We run drone racing evenings and a flying school, where guests and pupils fly our own craft through gates by camera view. We need a small four-rotor racing drone for this, and we pay for every repair ourselves.

1. We take 500 craft a year.
2. It flies in the class for 5-inch propellers. With propellers on and no battery, it must fit a case slot of 320 x 320 mm, 80 mm high.
3. It weighs 340 g without its battery.
4. It carries our six-cell packs: 22.2 V, 1,300 mAh, 200 g, about 75 x 40 x 35 mm, with an XT60 plug. A pack is changed between heats without tools.
5. Full static thrust is 18 N at each rotor.
6. A heat is up to 75 s of hard flying on one pack.
7. It takes the units we stock: digital video transmitters of 30 x 29 x 13 mm with four M2 threads on a 20 mm square, 19 mm cameras, and 868/915 MHz receivers with a T antenna 146 mm across. The camera looks 45 degrees above level.
8. Craft hit gates and land on their backs every day, on grass and on hard floors. A propeller must be changed at the field with one hand tool. An arm, a motor or a circuit board must be replaceable by itself at our bench, with hand tools and a soldering iron.
9. We aim to pay 380 euros a craft, without battery and transmitter.
10. The maker is a small light-engineering firm that builds its own motors and circuit boards. It can't cut carbon laminate, and its printers take only rigid plastics.

## Design

The list gives me three load cases. The first is full thrust, 18 N upward at each motor and 72 N in all. The second is a sideways blow to a corner from a gate. The third is a landing on the back. The case slot limits the span, and 340 g limits everything.

**Thin plates on edge**

A 5-inch propeller sweeps 128 mm. I put the motors on a 160 mm square, which makes 288 mm over the discs. The blades turn at the height of the roof, so the body sets the lower limit: at 160 mm they pass the top plate's front corners by about 4 mm, while at 150 mm they would cut 2.6 mm into them.

The simplest arm is a flat bar, say 11 mm wide and 5 mm thick. Its second moment is 11 x 5³ / 12 = 115 mm⁴. A 1.9 mm plate of the same 11 mm, stood on edge, has 1.9 x 11³ / 12 = 211 mm⁴ with 38% of the metal, and it shows the propeller's stream an edge of 1.9 mm instead of 11. At full thrust the rear arm, the longer one, bears 18 N x 62 mm / 41 mm³ = 27 MPa just past the point where its waist starts to deepen. I take the plate on edge.

It is weak sideways. A lone arm would yield under 75 N at the motor: 75 x 50 / 7.1 mm³ = 528 MPa, against 503 for 7075-T6. So four braces, also on edge, tie the corners into a box. They cost 40 g together, and I accept that because the buyer pays for bent arms.

Carbon laminate would suit all these plates and save some 40 g, but this maker can't cut it. Aluminium 7075-T6 sheet is the strong, light material that it can rout. Flat pieces from sheet also serve the price better than arms milled from solid. All load-bearing plates are 1.9 mm except the top plate, which bears least and is 1.52 mm. Tabs join them. The router leaves round inner corners, so each slot has 1.2 mm reliefs, placed in its long sides so that a tab bears on its whole thickness.

At each corner, arm and braces stand between a foot plate and a motor plate. Four M3 x 20 screws pass up through both into the motor. They clamp the 13.05 mm high arm and braces first, then come tight on 13 mm spacers. An M2 screw keeps the corner shut while the motor is off.

**What fits between two plates**

The speed controller and flight controller stand on one 30.5 mm screw pattern, and with their screws and nuts they take 16 mm. The video unit hangs under the roof and takes 13 mm. Standard 30 mm standoffs just hold both. One combined board would be lighter, but a burnt power stage would then cost the gyro and processor too, so I keep two.

The pack could go on the roof. It would reach about 73 mm, as high as the fin, and take the first blow in every landing on the back. I strap it under the belly instead, on a 2 mm rubber pad. Flat landings now hit the pack, so a 1 mm phenolic guard rides on the strap.

At the tail a soft fin rises through the roof, to 72 mm over the floor. It stands 19 mm higher than the video antenna, so in a level landing on the back it touches first. Its legs stand on a rigid holder, which passes the blow into the bottom plate and also hooks the T antenna to the plate's edge.

Nose, fin and feet are TPU. The printers take only rigid plastics, so these are moulded, with 0.6 degrees of draft. One foot fits all four corners, so one tool makes 2,000 a year. The antenna holder is rigid, so it is printed in PETG and needs no tool. Both choices serve the price.

**Eighteen newtons from each corner**

To push 18 N through a 128 mm disc, the air must pass at 24 m/s, which takes at least 430 W. The four motors are alike and drive directly: a bought wound stator of 22 x 7 mm, 1,900 rpm per volt, inside a bell with 14 magnets. At 44 A each gives 0.22 N m; at 29,800 rpm that is 0.22 x 3,121 = 687 W. The propeller must therefore turn 63% of the shaft's power into useful flow, which is possible but not generous. At 22.2 V, a winding of an estimated 0.06 ohm loses 2.6 V at 44 A, and the remaining 19.6 V would allow 37,000 rpm; the pack's sag under four motors eats into that margin. 29,800 rpm needs 15.7 V, so pack and leads may lose 3.9 V, or 22 milliohms at 176 A; the buyer's packs must be measured for it. The rated 0.1 N m gives about 8 N a motor, over five times the laden weight in all.

Thrust pulls the bell off its base. An M2 screw, a washer and an O-ring hold it against the lower of two 684 bearings; 18 N is light for a bearing rated at about 200 N static. The motor's reaction bends its arm the weak way, by 220 / 6.6 = 33 MPa even if the braces take none.

Base and cap are turned from 7075, and the base's two bearing seats are cut in one chucking so that they line up. The ring is steel, to carry the magnets' flux. The shaft is 42CrMo4, tempered to 34 HRC and ground.

At that speed each blade, 1.1 g centred 31 mm out, pulls with about 335 N. The root's stress under this pull and the thrust's bending is still to be worked out. The three-bladed propellers are moulded polycarbonate, tough and cheap to replace.

**Wires, assembly and repair**

Three 20 AWG leads lie on each arm's rear face under cloth tape. Two 14 AWG leads run to the XT60 plug, and a cable tie takes the pull. A 1,000 µF capacitor steadies the supply. Four motors at 44 A draw 176 A, just inside the plug's 180 A burst rating. That is a margin of 2% on a current not yet measured: if the thrust stand shows more, the propeller must change. The main path has no fuse; pulling the plug isolates the craft.

The frame is built up from below: bottom and foot plates in a jig, standoffs, antenna holder, arms, braces, feet, motor plates, motors, boards, nose and fin, then the roof with its video unit. The roof's leads are 60 to 70 mm long, so it can lie beside the open body. To change an arm, I take off the roof, the motor and its motor plate, cut the tape and lift the arm out. At the rear, the motor's three leads pass through the arm's root and are unsoldered first.

**Against the list**

- Case slot: met, at 288 x 288 x 72 mm of 320 x 320 x 80.
- Mass of 340 g: missed. The pieces add up to 387 g with bare boards. Some 1.2 m of motor leads and 0.11 m of battery leads, at about 7 and 27 g/m, add 1.2 x 7 + 0.11 x 27 = 11 g. That makes about 400 g, to be confirmed on the scales, and the components on the boards come on top. The metal frame is most of the excess. Before release the craft must lose at least 60 g, or the buyer must accept what the scales show. Leaving out all four braces would save only 40 g. So it has to be worked out how much metal the plates, arms and braces can lose and still stand the gate strikes, and what the motors and their 21 g of steel screws can give. The model doesn't have this saving yet.
- Pack: met, by strap and plug, without tools. Round plate, pad, pack and guard go about 2 x (40 + 40) = 160 mm of the 200 mm strap.
- Thrust of 18 N: to be tested on a stand.
- Heat of 75 s: to be tested. At an estimated mean of 40 A, 80% of the pack lasts 0.8 x 1.3 Ah / 40 A = 94 s.
- Stocked units and 45 degree camera: met. The roof has the 20 mm square of holes, the camera's bay is 19.1 mm wide, and the 146 mm antenna lies between braces 168 mm apart.
- Propeller change: met, with one 8 mm spanner while the other hand holds the bell.
- Arm, motor or board replaced by itself: met. Once the roof is off, a motor comes away with four screws, its tape and three soldered leads, a board with four nuts and its leads.
- Gate strikes and landings on the back: to be tested. First I have to work out the blow at which arms and braces take a set, and what the fin's legs bear.
- Price: not costed. Flat sheet parts, one foot for four corners and the printed holder serve it, but all pieces and mould tools must be priced against the 380 euros before release.

I know of these weak spots. Aluminium braces take a set in a crash where carbon would spring back. The speed controller has no heat spreader: its transistors lose about 7 W at 20 A a motor and 33 W in a burst. It needs moving air, must not run under load on the bench, and its copper should be measured in flight. The motor screws end only 0.65 mm under the windings, so that gap must be looked at whenever a motor is fitted.

design.py (build123d, millimetres) builds the pieces and their assembly, and ends with product, the parts list, where each made piece names the folder of its shop programs. Its other words: bodies: what moves as one, the first standing still; joins: how the copies of a body hold; joints: a tree, each at 0 in the pose drawn; flexible: thin and springy; cables: drawn only; order: each copy with the way it comes from, and how far; show: about six seconds of the product at work; in_place: wound, tied or threaded where it sits; yearly: how many are made in a year; spec: the ratings, loads, sizes and flows of such a product; drives: what moves each axis; tools: tool points with their payload; balances: it walks, flies, swims or balances. Part 1 of 2:

FILE: design.py
"""5-inch FPV racing quadcopter with a box frame of thin plates that stand on edge.

The nose points to -y. Left and right are the pilot's: the craft's left is +x.
"""
from functools import cache
from math import cos, pi, radians, sin, sqrt, tan

from build123d import *


UP = (Align.CENTER, Align.CENTER, Align.MIN)
DOWN = (Align.CENTER, Align.CENTER, Align.MAX)
M2, M3, M5 = 2, 3, 5
M2_PITCH = 0.4
M2_CLEAR, M3_CLEAR, M3_HEAD = 2.2, 3.2, 1.65
LEAD_IN = 0.3

# ---- Frame
MOTOR_XY = 80  # motor axes from the middle: a 226 diagonal
PLATE = RAIL = 1.9
ROOF = 1.52
STANDOFF_D, STANDOFF_LENGTH, STANDOFF_THREAD = 5, 30, 8  # standard round M3 standoff
SPACER_D, SPACER_LENGTH = 4.5, 13  # standard M3 spacer, on which each motor screw comes tight
NIP = 0.2  # the arms' roots are this much (0.05 to 0.35) higher than the standoffs, so that the plates always clamp them
CORNER_NIP = 0.05  # likewise arms and braces over the spacers; it is less, as the motor screws stand close between them
RAIL_HEIGHT, RAIL_WAIST = SPACER_LENGTH + CORNER_NIP, 11  # arms and braces: height at the corners and in the span
RAIL_LOW = M3_HEAD + PLATE  # the craft stands on the heads of its motor screws
RAIL_HIGH = RAIL_LOW + RAIL_HEIGHT
RAIL_MID = RAIL_LOW + RAIL_HEIGHT / 2
WAIST_LOW, WAIST_HIGH = RAIL_MID - RAIL_WAIST / 2, RAIL_MID + RAIL_WAIST / 2
MOTOR_Z = RAIL_HIGH + PLATE
BELLY_Z = 4  # underside of the bottom plate
DECK_Z = BELLY_Z + PLATE
ROOF_Z = DECK_Z + STANDOFF_LENGTH + NIP  # underside of the top plate
FRONT_POST, REAR_POST = (15.3, -48), (11.6, 18.7)
ROOT_TAB, CORNER_TAB, SLOT_PLAY, RELIEF_D = 6, 5, 0.1, 1.2

# Arms. Stations run from the motor's axis toward the body.
FRONT_SWEEP, REAR_SWEEP = 31, 45
FRONT_ROOT, REAR_ROOT = 78, 92  # middle of the root tabs
ARM_START, ARM_TAB_AT, ARM_SHOULDER, ARM_NECK = 4, 11.5, 16.5, 20  # the motor end
ROOT_OUT, ROOT_IN = 8.5, 6  # the root's shoulders, from the middle of its tabs
FLARE_R, FLARE_TURN = 36, 30  # first arc of the sweep up to the top plate
FLARE_TOP_R = (ROOF_Z - WAIST_HIGH - FLARE_R * (1 - cos(radians(FLARE_TURN)))) / cos(radians(FLARE_TURN))
FLARE_LENGTH = FLARE_R * sin(radians(FLARE_TURN)) + FLARE_TOP_R * (1 - sin(radians(FLARE_TURN)))
FRONT_WINDOWS = [(76.5, 21, 8, 18)]  # station, height and size of the windows in the roots, under the top plate
REAR_WINDOWS = [(83.5, 14, 10, 9), (90.5, 26.5, 8, 9)]  # the first is the way of the rear motors' leads

# Corners, drawn with +x and +y pointing outward
BRACE_OUT = 5  # brace's middle plane outside the motor axes
BRACE_TAB_AT, BRACE_END, CORNER_IN = 7, 3.2, 12.5  # inward from the motor's axis
MOTOR_PCD, SHAFT_RELIEF_D = 16, 8  # standard 16 x 16 M3 motor mount
CORNER_SCREW, CORNER_SCREW_LENGTH = (-4.8, -10), 18  # keeps the corner shut while its motor is off
FOOT_OUT, FOOT_TIP, FOOT_RIM, FOOT_PLAY = 12.8, 10.7, 1.2, 0.3
FOOT_BAND_Z, FOOT_STEP, FOOT_CHAMFER = 11, 0.3, 0.7
FOOT_WALL, FOOT_SLEEVE_R, FOOT_RIB = 1.8, (3.4, 3), 1.2  # outer and inner sleeves
FOOT_WEB, FOOT_EYE_R = 3, (2.8, 1.9)  # depth of the web under the band, and its eye for the shaft screw's driver
DRIVER_HOLE = 2 * FOOT_EYE_R[1]  # the foot plate bears the screws' heads, and is open no wider than that eye

# Top and bottom plate: half outlines as (x, y, corner radius), from the nose to the tail
TOP_OUTLINE = [(0, -45.8, 22), (16, -52.3, 4.5), (20.6, -47.5, 6), (20.4, -37, 25), (14.3, -19, 50), (14.6, 0, 35), (22.6, 18.5, 4.5), (17.5, 23.6, 4), (10, 22, 4), (3, 14.6, 2), (3, 11, 1.5)]
TOP_WINDOWS = [(-40, 7), (-27, 11.5), (-13, 10), (1.5, 9.5)]  # y, diameter
TAIL_Y = 23.4
BOTTOM_OUTLINE = [(13.5, -56.5, 4), (20.5, -50, 6), (21, -30, 30), (20, -20, 30), (20, 8, 14), (24, 19, 3), (20, TAIL_Y, 3)]
BOTTOM_WINDOWS = [(-43, 14, 17), (-11, 20, 38), (-12, 30, 20)]  # y, width, length; the last two make a cross between the stack screws, and air the speed controller
WINDOW_CORNER = 2

# ---- Motor, a 2207 outrunner. Heights from its mounting face
BASE_D, BASE_FLANGE, BASE_ARM, BASE_NOTCH_R = 23, 3, 6, 5.2
TUBE_D, TUBE_TOP, LEDGE_D, STEP_D = 11, 12.7, 12.5, 8
BEARING_BORE, BEARING_D, BEARING_WIDTH, BEARING_INNER_D, BALL_D = 4, 9, 4, 5.6, 1.2  # 684
LOWER_BEARING_Z, UPPER_BEARING_Z = 2, TUBE_TOP - BEARING_WIDTH
STATOR_D, STATOR_Z, STATOR_STACK, TEETH = 22, 5.2, 7, 12
STATOR_TOP = STATOR_Z + STATOR_STACK
YOKE_D, TOOTH_WIDTH, SHOE, SLOT_GAP, COIL_OVERHANG, GLUE_GAP = 13.4, 1.7, 0.7, 1.3, 1.2, 0.04
MAGNETS, MAGNET_ANGLE, AIR_GAP = 14, 21, 0.25
FINGER, NOTCH_ANGLE = 1.5, MAGNET_ANGLE + 0.3  # fingers of the cap reach between the magnets and space them within 0.06
BELL_D, RING_BORE, RING_Z, RING_TOP = 27, 24.7, 4.8, 13.9  # the ring's wall carries the magnets' flux below the steel's knee
CAP_RIM, SPIGOT_BORE, SEAT_D, SEAT_Z, CAP_EDGE = 1.4, 23, 11, 16.5, 0.8
SPOKES, SPOKE_WIDTH, VENT_R, VENT_CORNER = 6, 2, (6, 11.3), 1.3
SHAFT_Z, SHAFT_TOP, SHAFT_TIP, COLLAR_D, THREAD_Z = 1.2, 29.5, 0.5, 5.6, 21.5
FLANGE_D, FLANGE_Z = 7.5, TUBE_TOP + 0.3  # the cap sits on it, and the propeller nut pulls against it
SHAFT_HOLLOW_D, SHAFT_HOLLOW, END_THREAD, END_DRILLED = 2.5, 15, 5, 7
SHAFT_PRESS, RING_PRESS, BEARING_PRESS = 0.02, 0.06, 0.006  # the bearings are pressed by their outer rings only
JOURNAL_D, JOURNAL_ROOT = BEARING_BORE - 0.008, 0.15  # 4 g5: the bell slides in and out by hand, and the O-ring sets the bearings' preload
KNURL = 1.4  # the lower part of the cap's seat has a straight knurl, which takes the torque of the propeller nut
END_WASHER_D, END_WASHER, O_RING_CORD = 6, 0.5, 1

# ---- Propeller, 128 across
BLADES, HUB_D, HUB_HEIGHT, HUB_BORE, HUB_DRAFT, BORE_DRAFT = 3, 13, 7, 5.1, 1, 0.6
BLADE_EDGE, BLADE_BEVEL, BLADE_LAND = 0.9, 0.35, 0.4  # edges and tips are thick enough to fill
HUB_POCKETS, HUB_POCKET_D, HUB_POCKET_R, HUB_POCKET_DEPTH = 6, 1.6, 4.4, 4.5
BLADE_ROWS = [  # radius; leading edge y, z; trailing edge y, z; thickness; camber
    (4.5, 3.8, 5.6, -3.6, 1.2, 3.0, 0.8),  # the root is arched up into the line of the blade's pull
    (8, 3.9, 5.9, -3.7, 1.1, 2.9, 0.7),
    (12, 5.1, 7.0, -4.5, 0.8, 2.4, 0.5),
    (18, 7.6, 7.9, -5.9, 0.6, 2.1, 0.7),
    (24, 8.6, 8.1, -6.3, 0.5, 1.9, 0.8),
    (32, 8.5, 7.4, -5.9, 0.5, 1.7, 0.8),
    (42, 7.5, 5.9, -5.1, 0.5, 1.6, 0.6),
    (52, 5.9, 4.1, -4.1, 0.5, 1.45, 0.4),
    (58, 4.3, 3.1, -3.5, 0.5, 1.35, 0.3),
    (62, 2.6, 2.3, -3.1, 0.5, 1.3, 0.2),
    (64, 0.6, 1.6, -2.9, 0.5, 1.2, 0.1),
]
ROOT_FILLET = [(-0.03, 0.45), (0.05, 0.32), (0.35, 0.16), (1, 0.03)]  # distance from the hub, and the fillet's height there at the blade's edges
FILLET_SWELL = 0.5  # it is higher by this share in mid-chord, where the root bears most
NUT_FLANGE_D, NUT_FLATS, NUT_HEX, NUT_HEIGHT = 11, 8, 3.6, 5

# ---- Electronics
STACK_Y, STACK_PITCH, GROMMET_HOLE = -12, 30.5, 4  # standard 30.5 x 30.5 board pattern
BOARD, GROMMET_D, GROMMET_HEIGHT, GROMMET_BELOW, GROMMET_SQUEEZE = 1.6, 6.2, 6.2, 3, 0.6
STACK_SCREW, POST_NUT, STACK_NUT = 18, 1.5, 2.4  # a steel nut clamps each screw to the bottom plate; a nylon one holds the boards down
ESC_Z = DECK_Z + POST_NUT + GROMMET_BELOW  # its MOSFETs are 1.6 clear of the strap
FC_Z = ESC_Z + GROMMET_HEIGHT
ESC_WIDTH, ESC_FRONT, ESC_REAR, FC_SIZE, BOARD_CORNER = 43, 19.5, 21, 38, 3
PHASE_X, PHASE_PITCH, BATTERY_PAD, CAPACITOR_PAD = 19.3, 3.9, (7.4, 17.5), (2.5, 19)  # solder pads
SOCKET_PITCH, SOCKET_MID, VIDEO_SOCKET_X, RECEIVER_SOCKET_X = 1, 1.5, 5, -4.5  # JST-SH sockets
CAPACITOR_D, CAPACITOR_LENGTH, CAPACITOR_Y, CAPACITOR_LEG = 10, 25, 11, 0.6
VIDEO_SIZE, VIDEO_PITCH = (30, 29, 13), 20  # standard 20 x 20 M2 pattern
PORT_BELOW, PORT_DEPTH, HARNESS_X, COAX_X, CAMERA_CABLE_X = 5, 2.5, 8.5, -7, -10  # the video unit's sockets
SH6, SH4, U_FL, CAMERA_PORT, CAMERA_PORT_Y = (7.2, 2.2), (5.2, 2.2), (2.6, 2.6), (5, 2), 6  # mouths for JST-SH, U.FL and camera plugs
CAMERA_TILT, LENS_AT, LENS_D, LENS_LENGTH = 45, (-60, 29), 14, 7
CAMERA_SIZE, CAMERA_DEPTH, CAMERA_SCREW = 19, 11, 9.4  # standard 19 mm micro camera, M2 at each side
RECEIVER_SIZE, RECEIVER_AT = (11, 3.6, 18), (17.5, 23.6)  # it lies under the video antenna
DIPOLE_SPAN, DIPOLE_Z, DIPOLE_D, DIPOLE_WIRE, DIPOLE_HUB, DIPOLE_CAP = 146, 4.45, 3, 1.8, 40, (3.8, 11)
DIPOLE_Y = TAIL_Y + DIPOLE_D / 2
MAST_AT, MAST_TILT, MAST_D, MAST_IN, MAST_OUT = (35, 36.5), 20, 4, 20, 16  # video antenna, from the mouth of its tube
MAST_HEAD_D, MAST_HEAD, MAST_SEAM = 16.5, 12, 2.6
PLUG_AT, PLUG_TURN, PLUG_ROLL, PLUG_SIZE, PLUG_PITCH = (-8, 56, 15), 12, 55, (15.6, 21, 8.2), 7.2  # XT60
PLUG_SHEATH, PLUG_RIBS = 5, 4
WIRE_D, LEAD_D, SIGNAL_D, COAX_D = 1.8, 3.4, 0.8, 1.2  # 20 AWG, 14 AWG, 30 AWG, coax
LEAD_X, LEAD_Z = 6.1, 15.5  # the battery leads lie on the capacitor, between the fin's legs

DRAFT = 0.6
SLOPE = tan(radians(DRAFT))
GRIP = 0.1  # a seat is this much tight where it is narrowest
SOFT_GAP = 0.3  # they end this far under the plates, which clamp only arms and braces
SOFT_TOP = ROOF_Z - SOFT_GAP
NOSE_SLEEVE_R, NOSE_BACK, NOSE_CHEEK, NOSE_EAR = 4, -42, 11.3, 10
NOSE_SIDE = [(-55.5, DECK_Z + 0.1, 0), (-64.6, 15, 5), (-66.2, 22.8, 4), (-53.2, SOFT_TOP - 0.1, 7)]  # y, z, corner radius
NOSE_ROWS = [(DECK_Z - 1, 8.4, 12.4), (21, 10, 12.4), (ROOF_Z + 1, 7.8, 10.9)]  # z; half width at the tip and at the cheek
NOSE_BAY = [(NOSE_BACK + 1, 4.8), (-49.9, 5), (-62.1, 17.2), (-58, 21.5), (-58, 25.5), (-51.5, 32.6), (NOSE_BACK + 1, 33)]  # y, z
NOSE_TIP_Y, NOSE_CHEEK_Y, SCOOP_R, SCOOP_SPREAD, LENS_PLAY, LENS_BEVEL = -66.5, -58, (4.5, 10), 5, 0.2, 0.7
HOLDER_EAR, HOLDER_EAR_R, HOLDER_WALL, HOLDER_TONGUE, PRINT_PLAY = 1.5, 3.7, 1, 8, 0.4
FIN_SEAT_Z = DECK_Z + HOLDER_EAR  # the fin's legs stand on the holder, which takes an upside-down landing into the bottom plate
FIN_SLEEVE_R, FIN_DECK, FIN_WEB, FIN_WEB_Z, FIN_POST, FIN_POST_Z = 3.85, 2, (20, 22.2), 20.3, (7.4, 15.4), 26.8
FIN_BAY_WALL, FIN_BAY, FIN_RIB, FIN_TUBE_D = 1.4, 14, 2, 8.6
MAST_PLAY, MAST_GRIP = 0.1, 5  # the tube grips only the end of the antenna's stem, with some 25 N
FIN_ROWS = [(SOFT_TOP, 11.3, 25, 5.6), (46, 11.7, 23.6, 5.3), (70.5, 13.4, 19.4, 4.5), (71.6, 13.9, 18.9, 3.8), (72.2, 15, 17.8, 2.2)]  # z, front, back, thickness
FIN_FAIRING = [(SOFT_TOP, [(2.5, 14.6), (8.6, 21), (5.5, 22.2)]), (ROOF_Z + ROOF + 0.3, [(2.4, 14.7), (8.2, 20.9), (5.3, 22.1)]),
               (ROOF_Z + ROOF + 2.2, [(2.1, 14.9), (4.6, 20), (3.4, 22)]), (ROOF_Z + ROOF + 6, [(1.5, 15.4), (2.4, 19.6), (1.8, 21.8)])]  # z, half outline; it fills the top plate's notch
CAPACITOR_Z = DECK_Z + HOLDER_EAR + CAPACITOR_D / 2

# ---- Strap, pad and tape
STRAP_WIDTH, STRAP, STRAP_Y, STRAP_SPAN, STRAP_HIGH, BUCKLE_X = 20, 2, -13.5, (-25.5, 53.5), 12.5, 44
GUARD_SIZE, GUARD_X, GUARD_SLOT_X, GUARD_SLOT = (24, 68, 1), 31.7, 7, (3.2, 21)
PAD_WIDTH, PAD_FRONT, PAD_REAR, PAD_THICKNESS, PAD_HOLE = 39, -57.5, 23, 2, 7
TIE, TIE_WIDTH, TIE_X, TIE_Y, TIE_SLOT, TIE_HEAD = 1, 2.5, 5.2, 13.5, (2, 3.4), 3.4  # round capacitor and battery leads
BATTERY_Y = -4  # middle of the pack; the laden craft's weight then acts within 4 mm of the rotors' centre
TAPE = 0.5
FRONT_TAPES, REAR_TAPES, TIP_TAPE = (20.5, 43, 61), (25, 51, 68), 14  # start of the outer wrap, ends of the inner one

# Corners: name, side in x, side in y, sense from above (1 anticlockwise), angle of the first blade
CORNERS = [("front right", -1, -1, -1, 66), ("front left", 1, -1, 1, 79), ("rear left", 1, 1, -1, -15), ("rear right", -1, 1, 1, 22)]


# ---------------------------------------------------------------- places
def both_sides(x, y):
    return [(-x, y), (x, y)]


def sweep_of(sy):
    return FRONT_SWEEP if sy < 0 else REAR_SWEEP


def arm_plane(sx, sy):
    """On the floor under a motor, with x along its arm toward the body."""
    a = radians(sweep_of(sy))
    return Plane(origin=(sx * MOTOR_XY, sy * MOTOR_XY, 0), x_dir=(-sx * cos(a), -sy * sin(a), 0), z_dir=(0, 0, 1))


def arm_top(root, s):
    """Height of an arm's upper edge at station s."""
    run = max(s - (root - ROOT_OUT - FLARE_LENGTH), 0)
    return WAIST_HIGH + FLARE_R - sqrt(FLARE_R**2 - run**2)


POSTS = both_sides(*FRONT_POST) + both_sides(*REAR_POST)
STACK_HOLES = [(x * STACK_PITCH / 2, y * STACK_PITCH / 2) for y in (-1, 1) for x in (-1, 1)]
STACK_POSTS = [(x, STACK_Y + y) for x, y in STACK_HOLES]
VIDEO_HOLES = [(x * VIDEO_PITCH / 2, y * VIDEO_PITCH / 2) for y in (-1, 1) for x in (-1, 1)]
MOTOR_HOLES = [(MOTOR_PCD / 2, 0), (0, MOTOR_PCD / 2), (-MOTOR_PCD / 2, 0), (0, -MOTOR_PCD / 2)]
ROOT_SLOTS = [arm_plane(sx, sy).location * Pos(FRONT_ROOT if sy < 0 else REAR_ROOT, 0) for _, sx, sy, *_ in CORNERS]
CAMERA = Pos(0, *LENS_AT) * Rot(90 - CAMERA_TILT, 0, 0)  # z looks out through the lens
MAST = Pos(0, *MAST_AT) * Rot(MAST_TILT - 90, 0, 0)  # z runs out along the video antenna
RECEIVER = Pos(0, *RECEIVER_AT) * Rot(-90, 0, 0)  # z runs aft
PLUG = Pos(PLUG_AT) * Rot(0, 0, PLUG_TURN) * Rot(0, PLUG_ROLL, 0)  # y runs from the leads to the mouth


# ---------------------------------------------------------------- shared sketches
def rounded(corners):
    """A polygon through (x, y, corner radius)."""
    with BuildSketch(mode=Mode.PRIVATE) as sketch:
        Polygon(*[c[:2] for c in corners], align=None)
        for x, y, r in corners:
            if r:
                fillet(sketch.vertices().sort_by_distance((x, y, 0))[0], r)
    return sketch.sketch if sketch.sketch.faces()[0].normal_at().Z > 0 else Sketch([-sketch.sketch.faces()[0]])


def mirrored(half):
    """The corners of a whole outline from those of its +x half."""
    return half + [(-x, y, r) for x, y, r in reversed(half) if x]


def tab_slot(length):
    """Slot for a tab. Its four reliefs lie in the long sides, so that the tab bears on the whole of each end."""
    with BuildSketch(mode=Mode.PRIVATE) as slot:
        Rectangle(length + SLOT_PLAY, RAIL + 2 * SLOT_PLAY)
        with GridLocations(length + SLOT_PLAY - RELIEF_D, RAIL + 2 * SLOT_PLAY, 2, 2):
            Circle(RELIEF_D / 2)
    return slot.sketch


def tab_pair(length, height, over=PLATE):
    """The tabs over and under a rail of this height, with a lead-in at each corner."""
    with BuildSketch(mode=Mode.PRIVATE) as tabs:
        with Locations((0, (over - PLATE) / 2)):
            Rectangle(length, height + PLATE + over)
        chamfer(tabs.vertices(), LEAD_IN)
    return tabs.sketch


def bottom_windows():
    with BuildSketch(mode=Mode.PRIVATE) as windows:
        for y, width, length in BOTTOM_WINDOWS:
            with Locations((0, y)):
                Rectangle(width, length)
        fillet(windows.vertices(), WINDOW_CORNER)
    return windows.sketch


# ---------------------------------------------------------------- frame
def make_top_plate():
    with BuildPart() as plate:
        with BuildSketch():
            add(rounded(mirrored(TOP_OUTLINE)))
            for y, d in TOP_WINDOWS:
                with Locations((0, y)):
                    Circle(d / 2, mode=Mode.SUBTRACT)
            slot = tab_slot(ROOT_TAB)
            with Locations(*ROOT_SLOTS):
                add(slot, mode=Mode.SUBTRACT)
        extrude(amount=ROOF)
        with Locations(*POSTS):
            Hole(M3_CLEAR / 2)
        with Locations(*[(x, STACK_Y + y) for x, y in VIDEO_HOLES]):
            Hole(M2_CLEAR / 2)
    return plate.part


def make_bottom_plate():
    with BuildPart() as plate:
        with BuildSketch():
            add(rounded(mirrored(BOTTOM_OUTLINE)))
            add(bottom_windows(), mode=Mode.SUBTRACT)
            slot = tab_slot(ROOT_TAB)
            with Locations(*ROOT_SLOTS):
                add(slot, mode=Mode.SUBTRACT)
            with Locations(*both_sides(TIE_X + TIE / 2, TIE_Y)):
                RectangleRounded(*TIE_SLOT, 0.9, mode=Mode.SUBTRACT)
        extrude(amount=PLATE)
        with Locations(*POSTS, *STACK_POSTS):
            Hole(M3_CLEAR / 2)
    return plate.part


def arm(root, windows):
    """An arm as it lies on the router: x is the station, y the height over the floor."""
    shoulder, heel = root - ROOT_OUT, root + ROOT_IN
    flare = shoulder - FLARE_LENGTH
    knee = (flare + FLARE_R * sin(radians(FLARE_TURN)), WAIST_HIGH + FLARE_R * (1 - cos(radians(FLARE_TURN))))
    tabs = [(ARM_TAB_AT, CORNER_TAB, RAIL_LOW, RAIL_HIGH, PLATE), (root, ROOT_TAB, DECK_Z, ROOF_Z, ROOF)]
    with BuildPart() as plate:
        with BuildSketch():
            with BuildLine():
                Polyline((flare, WAIST_HIGH), (ARM_NECK, WAIST_HIGH), (ARM_SHOULDER, RAIL_HIGH), (ARM_START, RAIL_HIGH), (ARM_START, RAIL_LOW), (ARM_SHOULDER, RAIL_LOW),
                         (ARM_NECK, WAIST_LOW), (shoulder - 14, WAIST_LOW), (shoulder - 8, DECK_Z), (heel, DECK_Z), (heel, ROOF_Z), (shoulder, ROOF_Z))
                RadiusArc((flare, WAIST_HIGH), knee, -FLARE_R)
                RadiusArc(knee, (shoulder, ROOF_Z), -FLARE_TOP_R)
            make_face()
            for at, length, low, high, over in tabs:
                pair = tab_pair(length, high - low, over)
                with Locations((at, (low + high) / 2)):
                    add(pair)
                    with GridLocations(length, high - low, 2, 2):
                        Circle(RELIEF_D / 2, mode=Mode.SUBTRACT)
            for at, z, length, height in windows:
                with Locations((at, z)):
                    RectangleRounded(length, height, 1.5, mode=Mode.SUBTRACT)
        extrude(amount=RAIL / 2, both=True)
    return plate.part


def make_front_arm():
    return arm(FRONT_ROOT, FRONT_WINDOWS)


def make_rear_arm():
    return arm(REAR_ROOT, REAR_WINDOWS)


def make_brace():
    end, shoulder = MOTOR_XY - BRACE_END, MOTOR_XY - CORNER_IN
    with BuildPart() as brace:
        with BuildSketch():
            with BuildLine():
                ThreePointArc((-shoulder, RAIL_HEIGHT / 2), (0, RAIL_WAIST / 2), (shoulder, RAIL_HEIGHT / 2))
                Polyline((shoulder, RAIL_HEIGHT / 2), (end, RAIL_HEIGHT / 2), (end, -RAIL_HEIGHT / 2), (shoulder, -RAIL_HEIGHT / 2))
                ThreePointArc((shoulder, -RAIL_HEIGHT / 2), (0, -RAIL_WAIST / 2), (-shoulder, -RAIL_HEIGHT / 2))
                Polyline((-shoulder, -RAIL_HEIGHT / 2), (-end, -RAIL_HEIGHT / 2), (-end, RAIL_HEIGHT / 2), (-shoulder, RAIL_HEIGHT / 2))
            make_face()
            pair = tab_pair(CORNER_TAB, RAIL_HEIGHT)
            with Locations(*both_sides(MOTOR_XY - BRACE_TAB_AT, 0)):
                add(pair)
                with GridLocations(CORNER_TAB, RAIL_HEIGHT, 2, 2):
                    Circle(RELIEF_D / 2, mode=Mode.SUBTRACT)
        extrude(amount=RAIL / 2, both=True)
    return brace.part


def corner_edge(inset):
    """The outward edge that foot and motor plates share, set in by inset, as (x, y, corner radius)."""
    out, tip = FOOT_OUT - inset, FOOT_TIP - 0.8 * inset
    half = [(out - 2.4, -CORNER_IN, 1), (out, -4, 12 - inset), (out, 3.5, 12 - inset)]
    return half + [(tip, tip, 4 - inset)] + [(y, x, r) for x, y, r in reversed(half)]


def corner_plate(sweep, middle_hole, screw_hole):
    """A motor plate lies over each corner and a foot plate under it. The motor screws draw them onto arm and braces, and then onto the spacers."""
    along = Rot(0, 0, 180 + sweep)
    tongue = [(*tuple((along * Pos(ARM_SHOULDER, side * 4)).position)[:2], 2.5) for side in (-1, 1)]
    with BuildPart() as plate:
        with BuildSketch():
            add(rounded(corner_edge(FOOT_RIM + FOOT_PLAY) + [(-CORNER_IN, 0.5, 4), *tongue, (-3, -CORNER_IN, 4)]))
            slot = tab_slot(CORNER_TAB)
            with Locations(Pos(-BRACE_TAB_AT, BRACE_OUT), Pos(BRACE_OUT, -BRACE_TAB_AT) * Rot(0, 0, 90), along * Pos(ARM_TAB_AT, 0)):
                add(slot, mode=Mode.SUBTRACT)
        extrude(amount=PLATE / 2, both=True)
        Hole(middle_hole / 2)
        with Locations(*MOTOR_HOLES):
            Hole(M3_CLEAR / 2)
        with Locations(CORNER_SCREW):
            Hole(screw_hole / 2)
    return plate.part


def make_front_motor_plate():
    return corner_plate(FRONT_SWEEP, SHAFT_RELIEF_D, M2)


def make_rear_motor_plate():
    return corner_plate(REAR_SWEEP, SHAFT_RELIEF_D, M2)


def make_front_foot_plate():
    return corner_plate(FRONT_SWEEP, DRIVER_HOLE, M2_CLEAR)


def make_rear_foot_plate():
    return corner_plate(REAR_SWEEP, DRIVER_HOLE, M2_CLEAR)


def make_battery_guard():
    """Rides on the strap and shields the underside of the battery."""
    with BuildPart() as guard:
        with BuildSketch():
            RectangleRounded(*GUARD_SIZE[:2], 3)
            with Locations(*both_sides(GUARD_SLOT_X, 0)):
                RectangleRounded(*GUARD_SLOT, 0.9, mode=Mode.SUBTRACT)
        extrude(amount=GUARD_SIZE[2])
    return guard.part


def make_battery_pad():
    with BuildPart() as pad:
        with BuildSketch():
            with Locations((0, (PAD_FRONT + PAD_REAR) / 2)):
                RectangleRounded(PAD_WIDTH, PAD_REAR - PAD_FRONT, 1)
            for x, y in POSTS + STACK_POSTS:  # notches round the screw heads
                with Locations((x + PAD_HOLE * (1 if x > 0 else -1) / 2, y)):
                    SlotCenterToCenter(PAD_HOLE, PAD_HOLE, mode=Mode.SUBTRACT)
            add(bottom_windows(), mode=Mode.SUBTRACT)
            with Locations((0, TIE_Y)):
                RectangleRounded(2 * (TIE_X + TIE) + 1, TIE_WIDTH + 1, 0.5, mode=Mode.SUBTRACT)
        extrude(amount=PAD_THICKNESS)
    return pad.part


def make_standoff():
    with BuildPart() as post:
        Cylinder(STANDOFF_D / 2, STANDOFF_LENGTH, align=UP)
        chamfer(post.edges().filter_by(GeomType.CIRCLE), LEAD_IN)
        for z, align in ((0, UP), (STANDOFF_LENGTH, DOWN)):
            with Locations((0, 0, z)):
                Cylinder(M3 / 2, STANDOFF_THREAD, align=align, mode=Mode.SUBTRACT)
    return post.part


def make_corner_spacer():
    with BuildPart() as spacer:
        Cylinder(SPACER_D / 2, SPACER_LENGTH, align=UP)
        Hole(M3_CLEAR / 2)
        chamfer(spacer.edges().filter_by(GeomType.CIRCLE).sort_by(SortBy.RADIUS)[:2], LEAD_IN / 2)
    return spacer.part


# ---------------------------------------------------------------- feet, nose, fin and holder
def foot_half(inset, height):
    """From the band up or down: a wall round the outside of the corner, turned in to the braces at both ends, and a web with a sleeve for each spacer."""
    face, end = BRACE_OUT + RAIL / 2 + FOOT_PLAY, FOOT_WALL - FOOT_STEP - CORNER_IN
    inside = [(max(x, end), max(y, end), r) for x, y, r in reversed(corner_edge(FOOT_WALL))]
    wall = rounded(corner_edge(inset) + [(-CORNER_IN, face, 0), (end, face, 0), *inside, (face, end, 0), (face, -CORNER_IN, 0)])
    band, web, seat = Plane.XY.offset(FOOT_BAND_Z), max(height, -FOOT_WEB), (SPACER_D - GRIP) / 2
    with BuildPart() as half:
        with BuildSketch(band):
            add(wall)
        extrude(amount=height)
        draft(half.faces().filter_by(Axis.Z, reverse=True), band, DRAFT if height > 0 else -DRAFT)
        for angle in (0, 90):
            with BuildSketch(band):
                Rectangle(MOTOR_PCD, FOOT_RIB, rotation=angle)
            extrude(amount=web, taper=DRAFT)
        for places, radii, reach in ((MOTOR_HOLES[:2], (FOOT_SLEEVE_R[0], seat), height), (MOTOR_HOLES[2:], (FOOT_SLEEVE_R[1], seat), web), ([(0, 0)], FOOT_EYE_R, web)):
            for r, taper, mode in zip(radii, (DRAFT, -DRAFT), (Mode.ADD, Mode.SUBTRACT)):
                with BuildSketch(band):
                    with Locations(*places):
                        Circle(r)
                extrude(amount=reach, taper=taper, mode=mode)
    return half.part


def make_foot():
    """Bumper of a corner, between its two plates."""
    halves = [foot_half(FOOT_STEP, -FOOT_BAND_Z), foot_half(0, RAIL_HEIGHT + PLATE - FOOT_BAND_Z)]
    with BuildPart() as foot:
        add(halves)
        chamfer(foot.edges().group_by(Axis.Z)[0].sort_by_distance((FOOT_OUT, FOOT_OUT, 0))[0], FOOT_CHAMFER)
        with BuildSketch(Plane.XY.offset(RAIL_HEIGHT - SOFT_GAP)):
            add(rounded([(x, y, 0 if -CORNER_IN in (x, y) else r) for x, y, r in corner_edge(FOOT_RIM)] + [(-CORNER_IN, -CORNER_IN, 0)]))
        extrude(amount=PLATE + SOFT_GAP, mode=Mode.SUBTRACT)
    return foot.part


def nose_hollows():
    """What opens to the rear: the camera's bay, and a scoop round each of its screws, in which the standoff shows."""
    screw, a = (CAMERA * Pos(0, 0, -CAMERA_SCREW)).position, radians(SCOOP_SPREAD)
    reach, half = NOSE_BACK + 1 - screw.Y, CAMERA_SIZE / 2 + 0.05
    with BuildPart() as bay:
        with BuildSketch(Plane.YZ):
            add(rounded([(y, z, 0) for y, z in NOSE_BAY]))
        extrude(amount=CAMERA_SIZE, both=True)
        with BuildSketch():
            add(rounded(mirrored([(half, NOSE_TIP_Y, 0), (half + SLOPE * (NOSE_BACK + 2 - NOSE_TIP_Y), NOSE_BACK + 2, 0)])))
        extrude(amount=ROOF_Z, mode=Mode.INTERSECT)
    with BuildPart() as scoop:
        for x, r in zip((NOSE_CHEEK, FRONT_POST[0] + NOSE_SLEEVE_R + 0.5), SCOOP_R):
            with BuildSketch(Plane(Pos(x, screw.Y, screw.Z) * Rot(0, 0, DRAFT) * Plane.YZ.location)):
                with BuildLine():
                    y, z = -r * sin(a), r * cos(a)
                    ThreePointArc((y, z), (-r, 0), (y, -z))
                    Polyline((y, z), (reach, z + (reach - y) * tan(a)), (reach, -z - (reach - y) * tan(a)), (y, -z))
                make_face()
        loft()
    return [bay.part, scoop.part, scoop.part.mirror(Plane.YZ)]


def nose_bores(beyond):
    """The lens window, the ears' bores and the screw holes, each with the way in which it opens, and run on that far outside."""
    lens, post = LENS_D / 2 + LENS_PLAY, (STANDOFF_D - GRIP) / 2
    window = [(lens, -LENS_LENGTH - 1), (lens + SLOPE * LENS_LENGTH, -LENS_BEVEL), (lens + LENS_BEVEL + 0.3, 0.3)]
    ear = [(post, -NOSE_EAR), (post + SLOPE * NOSE_EAR, -0.5), (post + 0.6, 0)]
    screw = [(M2_CLEAR / 2, CAMERA_SIZE / 2 - 1), (M2_CLEAR / 2, NOSE_CHEEK)]
    places = [(CAMERA, window), *[(Pos(x, y, z) * turn, ear) for x, y in POSTS[:2] for z, turn in ((SOFT_TOP, Rot(0, 0, 0)), (DECK_Z, Rot(180, 0, 0)))],
              *[(CAMERA * Pos(0, 0, -CAMERA_SCREW) * Rot(0, side * 90, 0), screw) for side in (-1, 1)]]
    bores = []
    for place, profile in places:
        (_, start), (r, end) = profile[0], profile[-1]
        with BuildPart() as bore:
            with BuildSketch(Plane.XZ):
                Polygon((0, start), *profile, (r, end + beyond), (0, end + beyond), align=None)
            revolve(axis=Axis.Z)
        bores.append((place * bore.part, Plane(place).z_dir))
    return bores


def make_nose():
    px, py = FRONT_POST
    r, hollows, bores = NOSE_SLEEVE_R, nose_hollows(), [bore for bore, _ in nose_bores(1)]
    with BuildPart() as nose:
        for z, tip, cheek in NOSE_ROWS:
            with BuildSketch(Plane.XY.offset(z)):
                with BuildLine():
                    for side in (-1, 1):
                        front, back = (side * (px + 0.8 * r), py - 0.6 * r), (side * (px + 0.5 * r), py + 0.866 * r)
                        ThreePointArc((side * tip, NOSE_TIP_Y), (side * cheek, NOSE_CHEEK_Y), front)
                        ThreePointArc(front, (side * (px + r), py), back)
                        Line(back, (side * NOSE_CHEEK, NOSE_BACK))
                    Line(*both_sides(tip, NOSE_TIP_Y))
                    Line(*both_sides(NOSE_CHEEK, NOSE_BACK))
                make_face()
        loft()
        with BuildSketch(Plane.YZ):  # chin, face and brow
            add(rounded(NOSE_SIDE + [(py, SOFT_TOP, 0), (NOSE_BACK + 1, SOFT_TOP - 0.1, 0), (NOSE_BACK + 1, DECK_Z + 0.1, 0), (py, DECK_Z, 0)]))
        extrude(amount=2 * px, both=True, mode=Mode.INTERSECT)
        add(hollows, mode=Mode.SUBTRACT)
        add(bores, mode=Mode.SUBTRACT)
    return nose.part


def fin_bay():
    """The receiver's bay narrows toward the front, and grips only there."""
    width, height, length = RECEIVER_SIZE
    with BuildPart() as bay:
        with BuildSketch(Plane(RECEIVER).offset(1)):
            RectangleRounded(width - 2 * GRIP, height - 2 * GRIP, 0.9)
        extrude(amount=length, taper=-DRAFT)
    return bay.part


def fin_sleeve_bores():
    with BuildPart() as bores:
        with BuildSketch(Plane.XY.offset(FIN_SEAT_Z)):
            with Locations(*POSTS[2:]):
                Circle((STANDOFF_D - GRIP) / 2)
        extrude(amount=ROOF_Z - FIN_SEAT_Z, taper=-DRAFT)
    return bores.part


def fin_blank():
    """Turtle fin on two legs, with the tube for the video antenna and a bay for the receiver."""
    (px, py), (web_front, web_back), (post_width, post_front) = REAR_POST, FIN_WEB, FIN_POST
    width, height, _ = RECEIVER_SIZE
    bay, sleeve_bores = fin_bay(), fin_sleeve_bores()
    with BuildPart() as tail:
        with BuildSketch(Plane(MAST)):
            Circle(FIN_TUBE_D / 2)
        extrude(amount=-MAST_IN, taper=-DRAFT)
        with BuildSketch(Plane(RECEIVER).offset(FIN_BAY)):  # the bay, and the rib on which the tube stands
            RectangleRounded(width + 2 * FIN_BAY_WALL, height + 2 * FIN_BAY_WALL, 2)
            Rectangle(FIN_RIB, 2.5 * height, align=(Align.CENTER, Align.MAX))
        extrude(amount=-FIN_BAY, taper=-DRAFT)
        split(bisect_by=Plane.XZ.offset(-(web_front + web_back) / 2), keep=Keep.BOTTOM)
    with BuildPart() as fin:
        with BuildSketch(Plane.XY.offset(SOFT_TOP)):
            with Locations(*POSTS[2:]):
                Circle(FIN_SLEEVE_R)
        extrude(amount=FIN_SEAT_Z - SOFT_TOP, taper=DRAFT)
        for across, front, back, low in ((2 * px, post_front + 0.4, web_back - 0.5, SOFT_TOP - FIN_DECK), (2 * px, web_front, web_back, FIN_WEB_Z), (post_width, post_front, web_back - 1, FIN_POST_Z)):
            with BuildSketch(Plane.XY.offset(SOFT_TOP)):  # deck, web and the post under the blade
                with Locations((0, (front + back) / 2)):
                    Rectangle(across, back - front)
            extrude(amount=low - SOFT_TOP, taper=DRAFT)
        add(tail.part)
        for z, corners in FIN_FAIRING:
            with BuildSketch(Plane.XY.offset(z)):
                add(rounded(mirrored([(x, y, 0.5) for x, y in corners])))
        loft(ruled=True)
        for z, front, back, thick in FIN_ROWS:
            with BuildSketch(Plane.XY.offset(z)):
                with Locations((0, (front + back) / 2)):
                    RectangleRounded(thick, back - front, 0.4 * thick)
        loft(ruled=True)
        add([bay, sleeve_bores], mode=Mode.SUBTRACT)
        chamfer(fin.edges().group_by(Axis.Z)[0].filter_by(lambda e: e.length < pi * STANDOFF_D), LEAD_IN)
    return fin.part


def make_fin():
    blank = fin_blank()
    with BuildPart() as fin:
        add(blank)
        with Locations(MAST):
            CounterBoreHole((MAST_D - GRIP) / 2, (MAST_D + MAST_PLAY) / 2, MAST_IN - MAST_GRIP, MAST_IN + 3)
    return fin.part


def make_antenna_holder():
    """Lies on the bottom plate round the rear standoffs, under the capacitor; its hook holds the control antenna against the plate's edge."""
    px, py = REAR_POST
    groove, low = DIPOLE_D + PRINT_PLAY, DIPOLE_Z - DECK_Z
    back = DIPOLE_Y + groove / 2 + 2 * HOLDER_WALL
    with BuildPart() as holder:
        with BuildSketch():
            with Locations((0, py)):
                SlotCenterToCenter(2 * px, 2 * HOLDER_EAR_R)
            with Locations((0, (py + back) / 2)):
                Rectangle(2 * px, back - py)
            with Locations((0, (CAPACITOR_Y + py) / 2)):
                Rectangle(HOLDER_TONGUE, py - CAPACITOR_Y)
        extrude(amount=HOLDER_EAR)
        with Locations((0, back)):
            Box(2 * px, back - TAIL_Y - PRINT_PLAY, PLATE + PAD_THICKNESS, align=(Align.CENTER, Align.MAX, Align.MAX))
        with Locations((0, DIPOLE_Y, low)):
            Cylinder(groove / 2, 3 * px, rotation=(0, 90, 0), mode=Mode.SUBTRACT)
            Box(3 * px, groove / 2, groove, align=(Align.CENTER, Align.MAX, Align.CENTER), mode=Mode.SUBTRACT)
            Cylinder(DIPOLE_D / 2, 2 * groove, rotation=(-90, 0, 0), align=UP, mode=Mode.SUBTRACT)  # for the antenna's stem
        with Locations(*POSTS[2:]):
            Hole((STANDOFF_D + PRINT_PLAY) / 2)
    return holder.part


# ---------------------------------------------------------------- motor
def base_profile():
    """Half section of the motor base as (radius, height)."""
    seat, step, tube, c = (BEARING_D - BEARING_PRESS) / 2, STEP_D / 2, TUBE_D / 2, LEAD_IN
    lower = LOWER_BEARING_Z + BEARING_WIDTH
    return [(seat + c, 0), (BASE_D / 2, 0), (BASE_D / 2, BASE_FLANGE), (LEDGE_D / 2, BASE_FLANGE), (LEDGE_D / 2, STATOR_Z), (tube, STATOR_Z), (tube, TUBE_TOP - c), (tube - c, TUBE_TOP),
            (seat + c, TUBE_TOP), (seat, TUBE_TOP - c), (seat, UPPER_BEARING_Z), (step, UPPER_BEARING_Z), (step, lower), (seat, lower), (seat, c)]


def base_notches():
    """The four openings between the base's arms, for air and for the leads."""
    with BuildSketch(mode=Mode.PRIVATE) as notches:
        with PolarLocations(0, 4):
            with Locations((BASE_ARM / 2 + BASE_D / 2, BASE_ARM / 2 + BASE_D / 2)):
                RectangleRounded(BASE_D, BASE_D, BASE_NOTCH_R)
    return notches.sketch


def make_motor_base():
    with BuildPart() as base:
        with BuildSketch(Plane.XZ):
            Polygon(*base_profile(), align=None)
        revolve(axis=Axis.Z)
        extrude(base_notches(), amount=BASE_FLANGE, mode=Mode.SUBTRACT)
        with Locations(*MOTOR_HOLES):
            Cylinder(M3 / 2, BASE_FLANGE, align=UP, mode=Mode.SUBTRACT)
    return base.part


def cap_vents():
    with BuildSketch(mode=Mode.PRIVATE) as vents:
        Circle(VENT_R[1])
        Circle(VENT_R[0], mode=Mode.SUBTRACT)
        with PolarLocations(BELL_D / 4, SPOKES):
            Rectangle(BELL_D / 2, SPOKE_WIDTH, mode=Mode.SUBTRACT)
        fillet(vents.vertices(), VENT_CORNER)
    return vents.sketch


def make_motor_cap():
    rim, spigot, low = RING_TOP + CAP_RIM, (RING_BORE + RING_PRESS) / 2, STATOR_TOP - FINGER
    with BuildPart() as cap:
        with BuildSketch(Plane.XZ):
            Polygon((M5 / 2 + LEAD_IN, RING_TOP), (SPIGOT_BORE / 2, RING_TOP), (SPIGOT_BORE / 2, low), (spigot - LEAD_IN, low), (spigot, low + LEAD_IN), (spigot, RING_TOP),
                    (BELL_D / 2, RING_TOP), (BELL_D / 2, rim - CAP_EDGE), (BELL_D / 2 - CAP_EDGE, rim), (SEAT_D / 2, SEAT_Z), (M5 / 2, SEAT_Z), (M5 / 2, RING_TOP + LEAD_IN), align=None)
        revolve(axis=Axis.Z)
        extrude(cap_vents(), amount=SEAT_Z, mode=Mode.SUBTRACT)
        with BuildSketch(Plane.XY.offset(low)):  # a notch for each magnet
            with PolarLocations(0, MAGNETS):
                Polygon(*[(r, side * r * tan(radians(NOTCH_ANGLE / 2))) for r, side in ((STATOR_D / 2, -1), (BELL_D / 2, -1), (BELL_D / 2, 1), (STATOR_D / 2, 1))], align=None)
        extrude(amount=FINGER, mode=Mode.SUBTRACT)
    return cap.part


def make_rotor_ring():
    with BuildPart() as ring:
        with BuildSketch(Plane.XY.offset(RING_Z)):
            Circle(BELL_D / 2)
            Circle(RING_BORE / 2, mode=Mode.SUBTRACT)
        extrude(amount=RING_TOP - RING_Z)
        chamfer(ring.edges().group_by(Axis.Z)[-1].sort_by(SortBy.RADIUS)[0], LEAD_IN)
    return ring.part


def make_motor_shaft():
    journal, seat = JOURNAL_D / 2, (M5 + SHAFT_PRESS) / 2
    with BuildPart() as shaft:
        with BuildSketch(Plane.XZ) as half:
            Polygon((0, SHAFT_Z), (journal - LEAD_IN, SHAFT_Z), (journal, SHAFT_Z + LEAD_IN), (journal, TUBE_TOP), (COLLAR_D / 2, TUBE_TOP), (COLLAR_D / 2, FLANGE_Z),
                    (FLANGE_D / 2, FLANGE_Z), (FLANGE_D / 2, RING_TOP), (seat, RING_TOP), (seat, SEAT_Z), (M5 / 2, SEAT_Z + LEAD_IN), (M5 / 2, SHAFT_TOP - SHAFT_TIP), (M5 / 2 - SHAFT_TIP, SHAFT_TOP), (0, SHAFT_TOP), align=None)
            fillet(half.vertices().sort_by_distance((journal, TUBE_TOP, 0))[0], JOURNAL_ROOT)
        revolve(axis=Axis.Z)
        with Locations((0, 0, SHAFT_TOP)):
            Cylinder(SHAFT_HOLLOW_D / 2, SHAFT_HOLLOW, align=DOWN, mode=Mode.SUBTRACT)
        with Locations((0, 0, SHAFT_Z)):
            Cylinder(M2 / 2, END_THREAD, align=UP, mode=Mode.SUBTRACT)
            Cylinder(0.8, END_DRILLED, align=UP, mode=Mode.SUBTRACT)
    return shaft.part


@cache
def make_stator_core():
    with BuildPart() as core:
        with BuildSketch(Plane.XY.offset(STATOR_Z)):
            Circle(STATOR_D / 2)
            Circle(STATOR_D / 2 - SHOE, mode=Mode.SUBTRACT)
            with PolarLocations(STATOR_D / 2, TEETH, 180 / TEETH):
                Rectangle(4 * SHOE, SLOT_GAP, mode=Mode.SUBTRACT)
            with PolarLocations((STATOR_D - SHOE) / 4, TEETH):
                Rectangle((STATOR_D - SHOE) / 2, TOOTH_WIDTH)
            Circle(YOKE_D / 2)
            Circle((TUBE_D + GLUE_GAP) / 2, mode=Mode.SUBTRACT)
        extrude(amount=STATOR_STACK)
    return core.part


def make_stator_winding():
    inner, outer, height = YOKE_D / 2 + 0.1, STATOR_D / 2 - SHOE - 0.3, STATOR_STACK + 2 * COIL_OVERHANG
    with BuildPart() as coil:
        for r, width in ((inner, 3.2), (outer, 4.6)):
            with BuildSketch(Plane.YZ.offset(r)):
                RectangleRounded(width, height, COIL_OVERHANG)
        loft()
        Box(STATOR_D, TOOTH_WIDTH, STATOR_STACK, mode=Mode.SUBTRACT)
    with BuildPart() as winding:
        with Locations((0, 0, STATOR_Z + STATOR_STACK / 2)):
            with PolarLocations(0, TEETH):
                add(coil.part)
        with BuildSketch(Plane.XY.offset(STATOR_Z - COIL_OVERHANG - 0.2)):  # links between the coils, where the leads are soldered on
            Circle(inner + 1.8)
            Circle(inner + 0.5, mode=Mode.SUBTRACT)
        extrude(amount=0.7)
    return winding.part


def make_magnet():
    inner, outer = STATOR_D / 2 + AIR_GAP, (RING_BORE - GLUE_GAP) / 2
    with BuildPart() as magnet:
        with BuildSketch(Plane.XZ.rotated((0, 0, -MAGNET_ANGLE / 2))):
            with Locations(((inner + outer) / 2, STATOR_Z + STATOR_STACK / 2)):
                Rectangle(outer - inner, STATOR_STACK)
        revolve(axis=Axis.Z, revolution_arc=MAGNET_ANGLE)
    return magnet.part


def ring(outside, bore, height):
    with BuildPart() as part:
        Cylinder(outside / 2, height, align=UP)
        Hole(bore / 2)
    return part.part


def make_bearing_inner():
    with BuildPart() as inner:
        add(ring(BEARING_INNER_D, BEARING_BORE, BEARING_WIDTH))
        chamfer(inner.edges().filter_by(GeomType.CIRCLE).sort_by(SortBy.RADIUS)[:2], JOURNAL_ROOT)
        with Locations((0, 0, BEARING_WIDTH / 2)):  # raceway
            Torus((BEARING_BORE + BEARING_D) / 4, BALL_D / 2 + 0.02, mode=Mode.SUBTRACT)
    return inner.part


def make_bearing_outer():
    with BuildPart() as outer:
        add(ring(BEARING_D, BEARING_INNER_D + 0.1, BEARING_WIDTH))
        for z in (0, BEARING_WIDTH):  # the shields lie back from the faces
            with Locations((0, 0, z)):
                Cylinder(BEARING_D / 2 - 0.7, 0.6, mode=Mode.SUBTRACT)
        with Locations((0, 0, BEARING_WIDTH / 2)):  # the row of balls
            Torus((BEARING_BORE + BEARING_D) / 4, BALL_D / 2)
    return outer.part


def make_o_ring():
    with BuildPart() as o_ring:
        Torus((BEARING_BORE + O_RING_CORD) / 2, O_RING_CORD / 2)
    return o_ring.part


def make_end_washer():
    return ring(END_WASHER_D, M2_CLEAR, END_WASHER)


# ---------------------------------------------------------------- propellers
def camber_point(row, t, hand, lift=0.0):
    """A point of a blade's section at t (0 trailing edge, 1 leading edge), lift above its mean line."""
    r, lead_y, lead_z, trail_y, trail_z, _, camber = row
    return Vector(r, hand * (trail_y + (lead_y - trail_y) * t), trail_z + (lead_z - trail_z) * t + 4 * camber * t * (1 - t) + lift)

def blade_section(row, hand, away=0, grow=0):
    """Upper and lower face, each bevelled to a narrow land at both edges. A section of the root's fillet is grown all round, and curves round the hub that far away."""
    def at(t, lift):
        x, y, z = camber_point(row, t, hand, lift) + Vector(0, hand * grow * (2 * t - 1), 0)
        r = HUB_D / 2 - z * tan(radians(HUB_DRAFT)) + away
        return Vector(sqrt(r**2 - y**2) if grow else x, y, z)

    steps = [k / 8 for k in range(9)]
    bevel, land = (BLADE_BEVEL + grow / 2) / (row[1] - row[3]), BLADE_LAND + grow
    half = [(BLADE_EDGE + (row[5] - BLADE_EDGE) * sin(pi * t**1.3)) / 2 + grow * (1 + FILLET_SWELL * sin(pi * t**0.7) ** 2) for t in steps]
    upper, lower = ([at(bevel + t * (1 - 2 * bevel), way * h) for t, h in zip(steps, half)] for way in (1, -1))
    lead = [upper[-1], *(at(1, way * land / 2) for way in (1, -1)), lower[-1]]
    trail = [lower[0], *(at(0, way * land / 2) for way in (-1, 1)), upper[0]]
    return Wire([Edge.make_spline(upper, parameters=steps), *map(Edge.make_line, lead, lead[1:]), Edge.make_spline(lower[::-1], parameters=steps), *map(Edge.make_line, trail, trail[1:])])


@cache
def propeller(hand):
    """hand 1 turns anticlockwise, seen from above."""
    root = [blade_section(BLADE_ROWS[0], hand, away, grow) for away, grow in ROOT_FILLET]
    buried, *span = [blade_section(row, hand) for row in BLADE_ROWS]
    skin = [*Shell.make_loft([buried, root[0]]).faces(), *Shell.make_loft(root + span).faces()]
    blade = Solid(Shell([Face(buried), *skin, Face(span[-1])]))
    with BuildPart() as prop:
        with BuildSketch():
            Circle(HUB_D / 2)
        extrude(amount=HUB_HEIGHT, taper=HUB_DRAFT)
        with PolarLocations(0, BLADES):
            add(blade)
        with BuildSketch():  # takes the M5 shaft
            Circle(HUB_BORE / 2)
        extrude(amount=HUB_HEIGHT, taper=-BORE_DRAFT, mode=Mode.SUBTRACT)
        with Locations((0, 0, HUB_HEIGHT)):
            with PolarLocations(HUB_POCKET_R, HUB_POCKETS, 180 / HUB_POCKETS):
                Cone(HUB_POCKET_D / 2 - 0.1, HUB_POCKET_D / 2, HUB_POCKET_DEPTH, align=DOWN, mode=Mode.SUBTRACT)
    return prop.part


def make_propeller_cw():
    return propeller(-1)


def make_propeller_ccw():
    return propeller(1)


def make_propeller_nut():
    with BuildPart() as nut:
        with BuildSketch():
            RegularPolygon(NUT_FLATS / 2, 6, major_radius=False)
        extrude(amount=NUT_HEX)
        with BuildSketch(Plane.XZ):  # flange, and the collar rolled over the nylon ring
            Polygon((0, 0), (NUT_FLANGE_D / 2, 0), (NUT_FLANGE_D / 2, 0.8), (3.8, 1.6), (3.8, NUT_HEIGHT - 0.6), (3.2, NUT_HEIGHT), (0, NUT_HEIGHT), align=None)
        revolve(axis=Axis.Z)
        Hole(M5 / 2)
    return nut.part


# ---------------------------------------------------------------- boards and electronic units
def board(width, front, rear):
    with BuildPart() as bare:
        with BuildSketch():
            with Locations((0, (rear - front) / 2)):
                RectangleRounded(width, front + rear, BOARD_CORNER)
        extrude(amount=BOARD)
        with Locations(*STACK_HOLES):
            Hole(GROMMET_HOLE / 2)
    return bare.part


def make_speed_controller():
    return board(ESC_WIDTH, ESC_FRONT, ESC_REAR)


def make_flight_controller():
    return board(FC_SIZE, FC_SIZE / 2, FC_SIZE / 2)


def make_grommet():
    with BuildPart() as grommet:
        with Locations((0, 0, -GROMMET_BELOW)):
            Cylinder(GROMMET_D / 2, GROMMET_HEIGHT, align=UP)
        chamfer(grommet.edges().filter_by(GeomType.CIRCLE), 0.6)
        Cylinder(GROMMET_D, BOARD, align=UP, mode=Mode.SUBTRACT)
        Cylinder(GROMMET_HOLE / 2, BOARD, align=UP)
        Hole(M3 / 2 + 0.05)
    return grommet.part


def make_capacitor():
    """Lies along y behind the speed controller; its legs lie on the board's pads."""
    with BuildPart() as can:
        with Locations(Rot(-90, 0, 0)):
            Cylinder(CAPACITOR_D / 2, CAPACITOR_LENGTH, align=UP)
        fillet(can.edges().filter_by(GeomType.CIRCLE), 0.8)
        leg_z = ESC_Z + BOARD + CAPACITOR_LEG / 2 - CAPACITOR_Z
        with Locations(*[Pos(x, 0, leg_z) * Rot(90, 0, 0) for x, _ in both_sides(*CAPACITOR_PAD)]):
            Cylinder(CAPACITOR_LEG / 2, CAPACITOR_Y - STACK_Y - CAPACITOR_PAD[1] + 1, align=UP)
    return can.part


def make_video_unit():
    """Two boards between three aluminium shells; z = 0 is the face that lies on the top plate."""
    width, length, height = VIDEO_SIZE
    with BuildPart() as unit:
        with BuildSketch():
            RectangleRounded(width, length, 3)
        extrude(amount=-height)
        for z in (-0.3 * height, -0.75 * height):  # the boards' edges lie back between the shells
            with BuildSketch(Plane.XY.offset(z)):
                Rectangle(2 * width, 2 * length)
                RectangleRounded(width - 1.2, length - 1.2, 2.4, mode=Mode.SUBTRACT)
            extrude(amount=1, mode=Mode.SUBTRACT)
        with PolarLocations(length / 2 - 2.5, 7, 240, 70):  # cooling grooves
            Box(6, 0.7, 1.2, mode=Mode.SUBTRACT)
        with Locations(*VIDEO_HOLES):
            Cylinder(M2 / 2, 6, align=DOWN, mode=Mode.SUBTRACT)
        for x, end, (across, high) in ((HARNESS_X, -1, SH6), (COAX_X, -1, U_FL), (CAMERA_CABLE_X, 1, CAMERA_PORT)):
            with Locations((x, end * length / 2, -PORT_BELOW)):
                Box(across, 2 * PORT_DEPTH, high, mode=Mode.SUBTRACT)
    return unit.part


def make_camera():
    with BuildPart() as camera:
        with BuildSketch(Plane.XY.offset(-LENS_LENGTH)):
            RectangleRounded(CAMERA_SIZE, CAMERA_SIZE, 2)
        extrude(amount=-CAMERA_DEPTH)
        chamfer(camera.edges().group_by(Axis.Z)[0], 0.8)
        with BuildSketch(Plane.XZ):  # lens barrel, with the seat of the front glass
            Polygon((0, -LENS_LENGTH), (6, -LENS_LENGTH), (6, -4), (LENS_D / 2, -3.5), (LENS_D / 2, -0.3), (LENS_D / 2 - 0.6, 0.3), (4.4, 0.3), (3.6, -0.5), (0, -0.5), align=None)
        revolve(axis=Axis.Z)
        with Locations(*[Pos(side * CAMERA_SIZE / 2, 0, -CAMERA_SCREW) * Rot(0, side * 90, 0) for side in (-1, 1)]):
            Cylinder(M2 / 2, 4, align=DOWN, mode=Mode.SUBTRACT)
        with Locations((0, CAMERA_PORT_Y, -LENS_LENGTH - CAMERA_DEPTH)):
            Box(*CAMERA_PORT, PORT_DEPTH, align=UP, mode=Mode.SUBTRACT)
    return camera.part


def make_camera_glass():
    with BuildPart() as glass:
        with BuildSketch(Plane.XZ):
            with BuildLine():
                Polyline((0, 0.7), (0, -0.5), (3.5, -0.5))
                RadiusArc((3.5, -0.5), (0, 0.7), -5.7)
            make_face()
        revolve(axis=Axis.Z)
    return glass.part


def make_receiver():
    with BuildPart() as receiver:
        Box(*RECEIVER_SIZE, align=UP)
        fillet(receiver.edges().filter_by(Axis.Z), 1)
        for z, mouth in ((0, SH4), (RECEIVER_SIZE[2], U_FL)):
            with Locations((0, 0, z)):
                Box(*mouth, 2 * PORT_DEPTH, mode=Mode.SUBTRACT)
    return receiver.part


def make_control_antenna():
    (cap_d, cap), tip = DIPOLE_CAP, DIPOLE_SPAN / 2
    with BuildPart() as dipole:
        with Locations(Rot(0, 90, 0)):
            Cylinder(DIPOLE_WIRE / 2, DIPOLE_SPAN - cap)
            Cylinder(DIPOLE_D / 2, DIPOLE_HUB)
        with Locations(*[Pos(x, 0) * Rot(0, 90, 0) for x, _ in both_sides(tip - cap / 2, 0)]):
            Cylinder(cap_d / 2, cap)
        fillet(dipole.edges().filter_by(GeomType.CIRCLE).filter_by(lambda e: abs(e.center().X) > tip - 0.1), 1.5)
        with Locations(Rot(-90, 0, 0)):  # stem, where the coax leaves
            Cylinder(DIPOLE_D / 2 - 0.2, 6, align=UP)
    return dipole.part


def make_video_antenna():
    r = MAST_HEAD_D / 2
    with BuildPart() as antenna:
        with BuildSketch(Plane.XZ):
            add(rounded([(0, -MAST_IN, 0), (MAST_D / 2, -MAST_IN, 0), (MAST_D / 2, MAST_OUT - 5, 0), (3.2, MAST_OUT - 4, 0), (3.2, MAST_OUT, 0), (r - 1.6, MAST_OUT, 0), (r, MAST_OUT + 1.2, 1),
                         (r, MAST_OUT + MAST_HEAD, 2), (0, MAST_OUT + MAST_HEAD, 0)]))
            with Locations((r, MAST_OUT + MAST_SEAM)):  # seam between cap and base
                Rectangle(0.6, 0.4, mode=Mode.SUBTRACT)
        revolve(axis=Axis.Z)
    return antenna.part


def make_battery_plug():
    """XT60 with its sheath: the leads enter at y = 0, the two pins stand in the shroud."""
    width, length, height = PLUG_SIZE
    w, h = width / 2, height / 2
    with BuildPart() as plug:
        with BuildSketch(Plane.XZ) as keyed:
            Polygon((-w, -h), (w - 2.5, -h), (w, 2.5 - h), (w, h - 2.5), (w - 2.5, h), (-w, h), align=None)
        extrude(amount=-length)
        chamfer(plug.edges().group_by(Axis.Y)[0], 1)
        with BuildSketch(Plane.XZ.offset(-length)):
            offset(keyed.sketch_local, -0.8, kind=Kind.INTERSECTION)
            with Locations(*both_sides(PLUG_PITCH / 2, 0)):
                Circle(1.75, mode=Mode.SUBTRACT)
        extrude(amount=7.5, mode=Mode.SUBTRACT)
        with BuildSketch(Plane.XZ.offset(-PLUG_SHEATH)):  # seam of the sheath
            add(keyed.sketch_local)
            offset(keyed.sketch_local, -0.4, kind=Kind.INTERSECTION, mode=Mode.SUBTRACT)
        extrude(amount=0.4, mode=Mode.SUBTRACT)
        with Locations(*[(0, PLUG_SHEATH + 2 + 1.6 * k, side * h) for k in range(PLUG_RIBS) for side in (-1, 1)]):  # grip
            Box(width / 2, 0.8, 0.8, mode=Mode.SUBTRACT)
    return plug.part


# ---------------------------------------------------------------- strap and tape
def strap_loop(grow):
    """The strap's loop across the craft, grow outside its middle line, as (x, z, corner radius)."""
    low, over = STRAP / 2 - grow, 1.5 * STRAP + GUARD_SIZE[2] - grow
    deck, high = DECK_Z + STRAP / 2 + grow, STRAP_HIGH + grow
    up, down, lean, turn = GUARD_X - GUARD_SLOT_X + grow, GUARD_X + GUARD_SLOT_X - grow, 0.35 * grow, 0.7 * STRAP
    return [(STRAP_SPAN[0] - grow, low, 2.9 + grow), (up, low, turn + grow), (up, over, turn - grow), (down, over, turn - grow), (down, low, turn + grow),
            (STRAP_SPAN[1] + grow, low, 5.6 + grow), (STRAP_SPAN[1] + grow, high, 5.6 + grow), (33 - lean, high, 5 + grow), (26 - lean, deck, 3 - grow), (STRAP_SPAN[0] - grow, deck, 2.9 + grow)]


def make_strap():
    with BuildPart() as strap:
        with BuildSketch(Plane.XZ):
            add(rounded(strap_loop(STRAP / 2)))
            add(rounded(strap_loop(-STRAP / 2)), mode=Mode.SUBTRACT)
            with Locations((BUCKLE_X - 3.5, STRAP_HIGH + STRAP)):  # the tail, folded back on its hooks
                Rectangle(11, 1.2 * STRAP)
        extrude(amount=STRAP_WIDTH / 2, both=True)
    return strap.part


def make_strap_buckle():
    with BuildPart() as buckle:
        with BuildSketch(Plane.YZ):
            RectangleRounded(STRAP_WIDTH + 2.6, 2.1 * STRAP + 2.4, 1.2)
            Rectangle(STRAP_WIDTH + 0.2, 2.1 * STRAP, mode=Mode.SUBTRACT)
        extrude(amount=1, both=True)
    return buckle.part
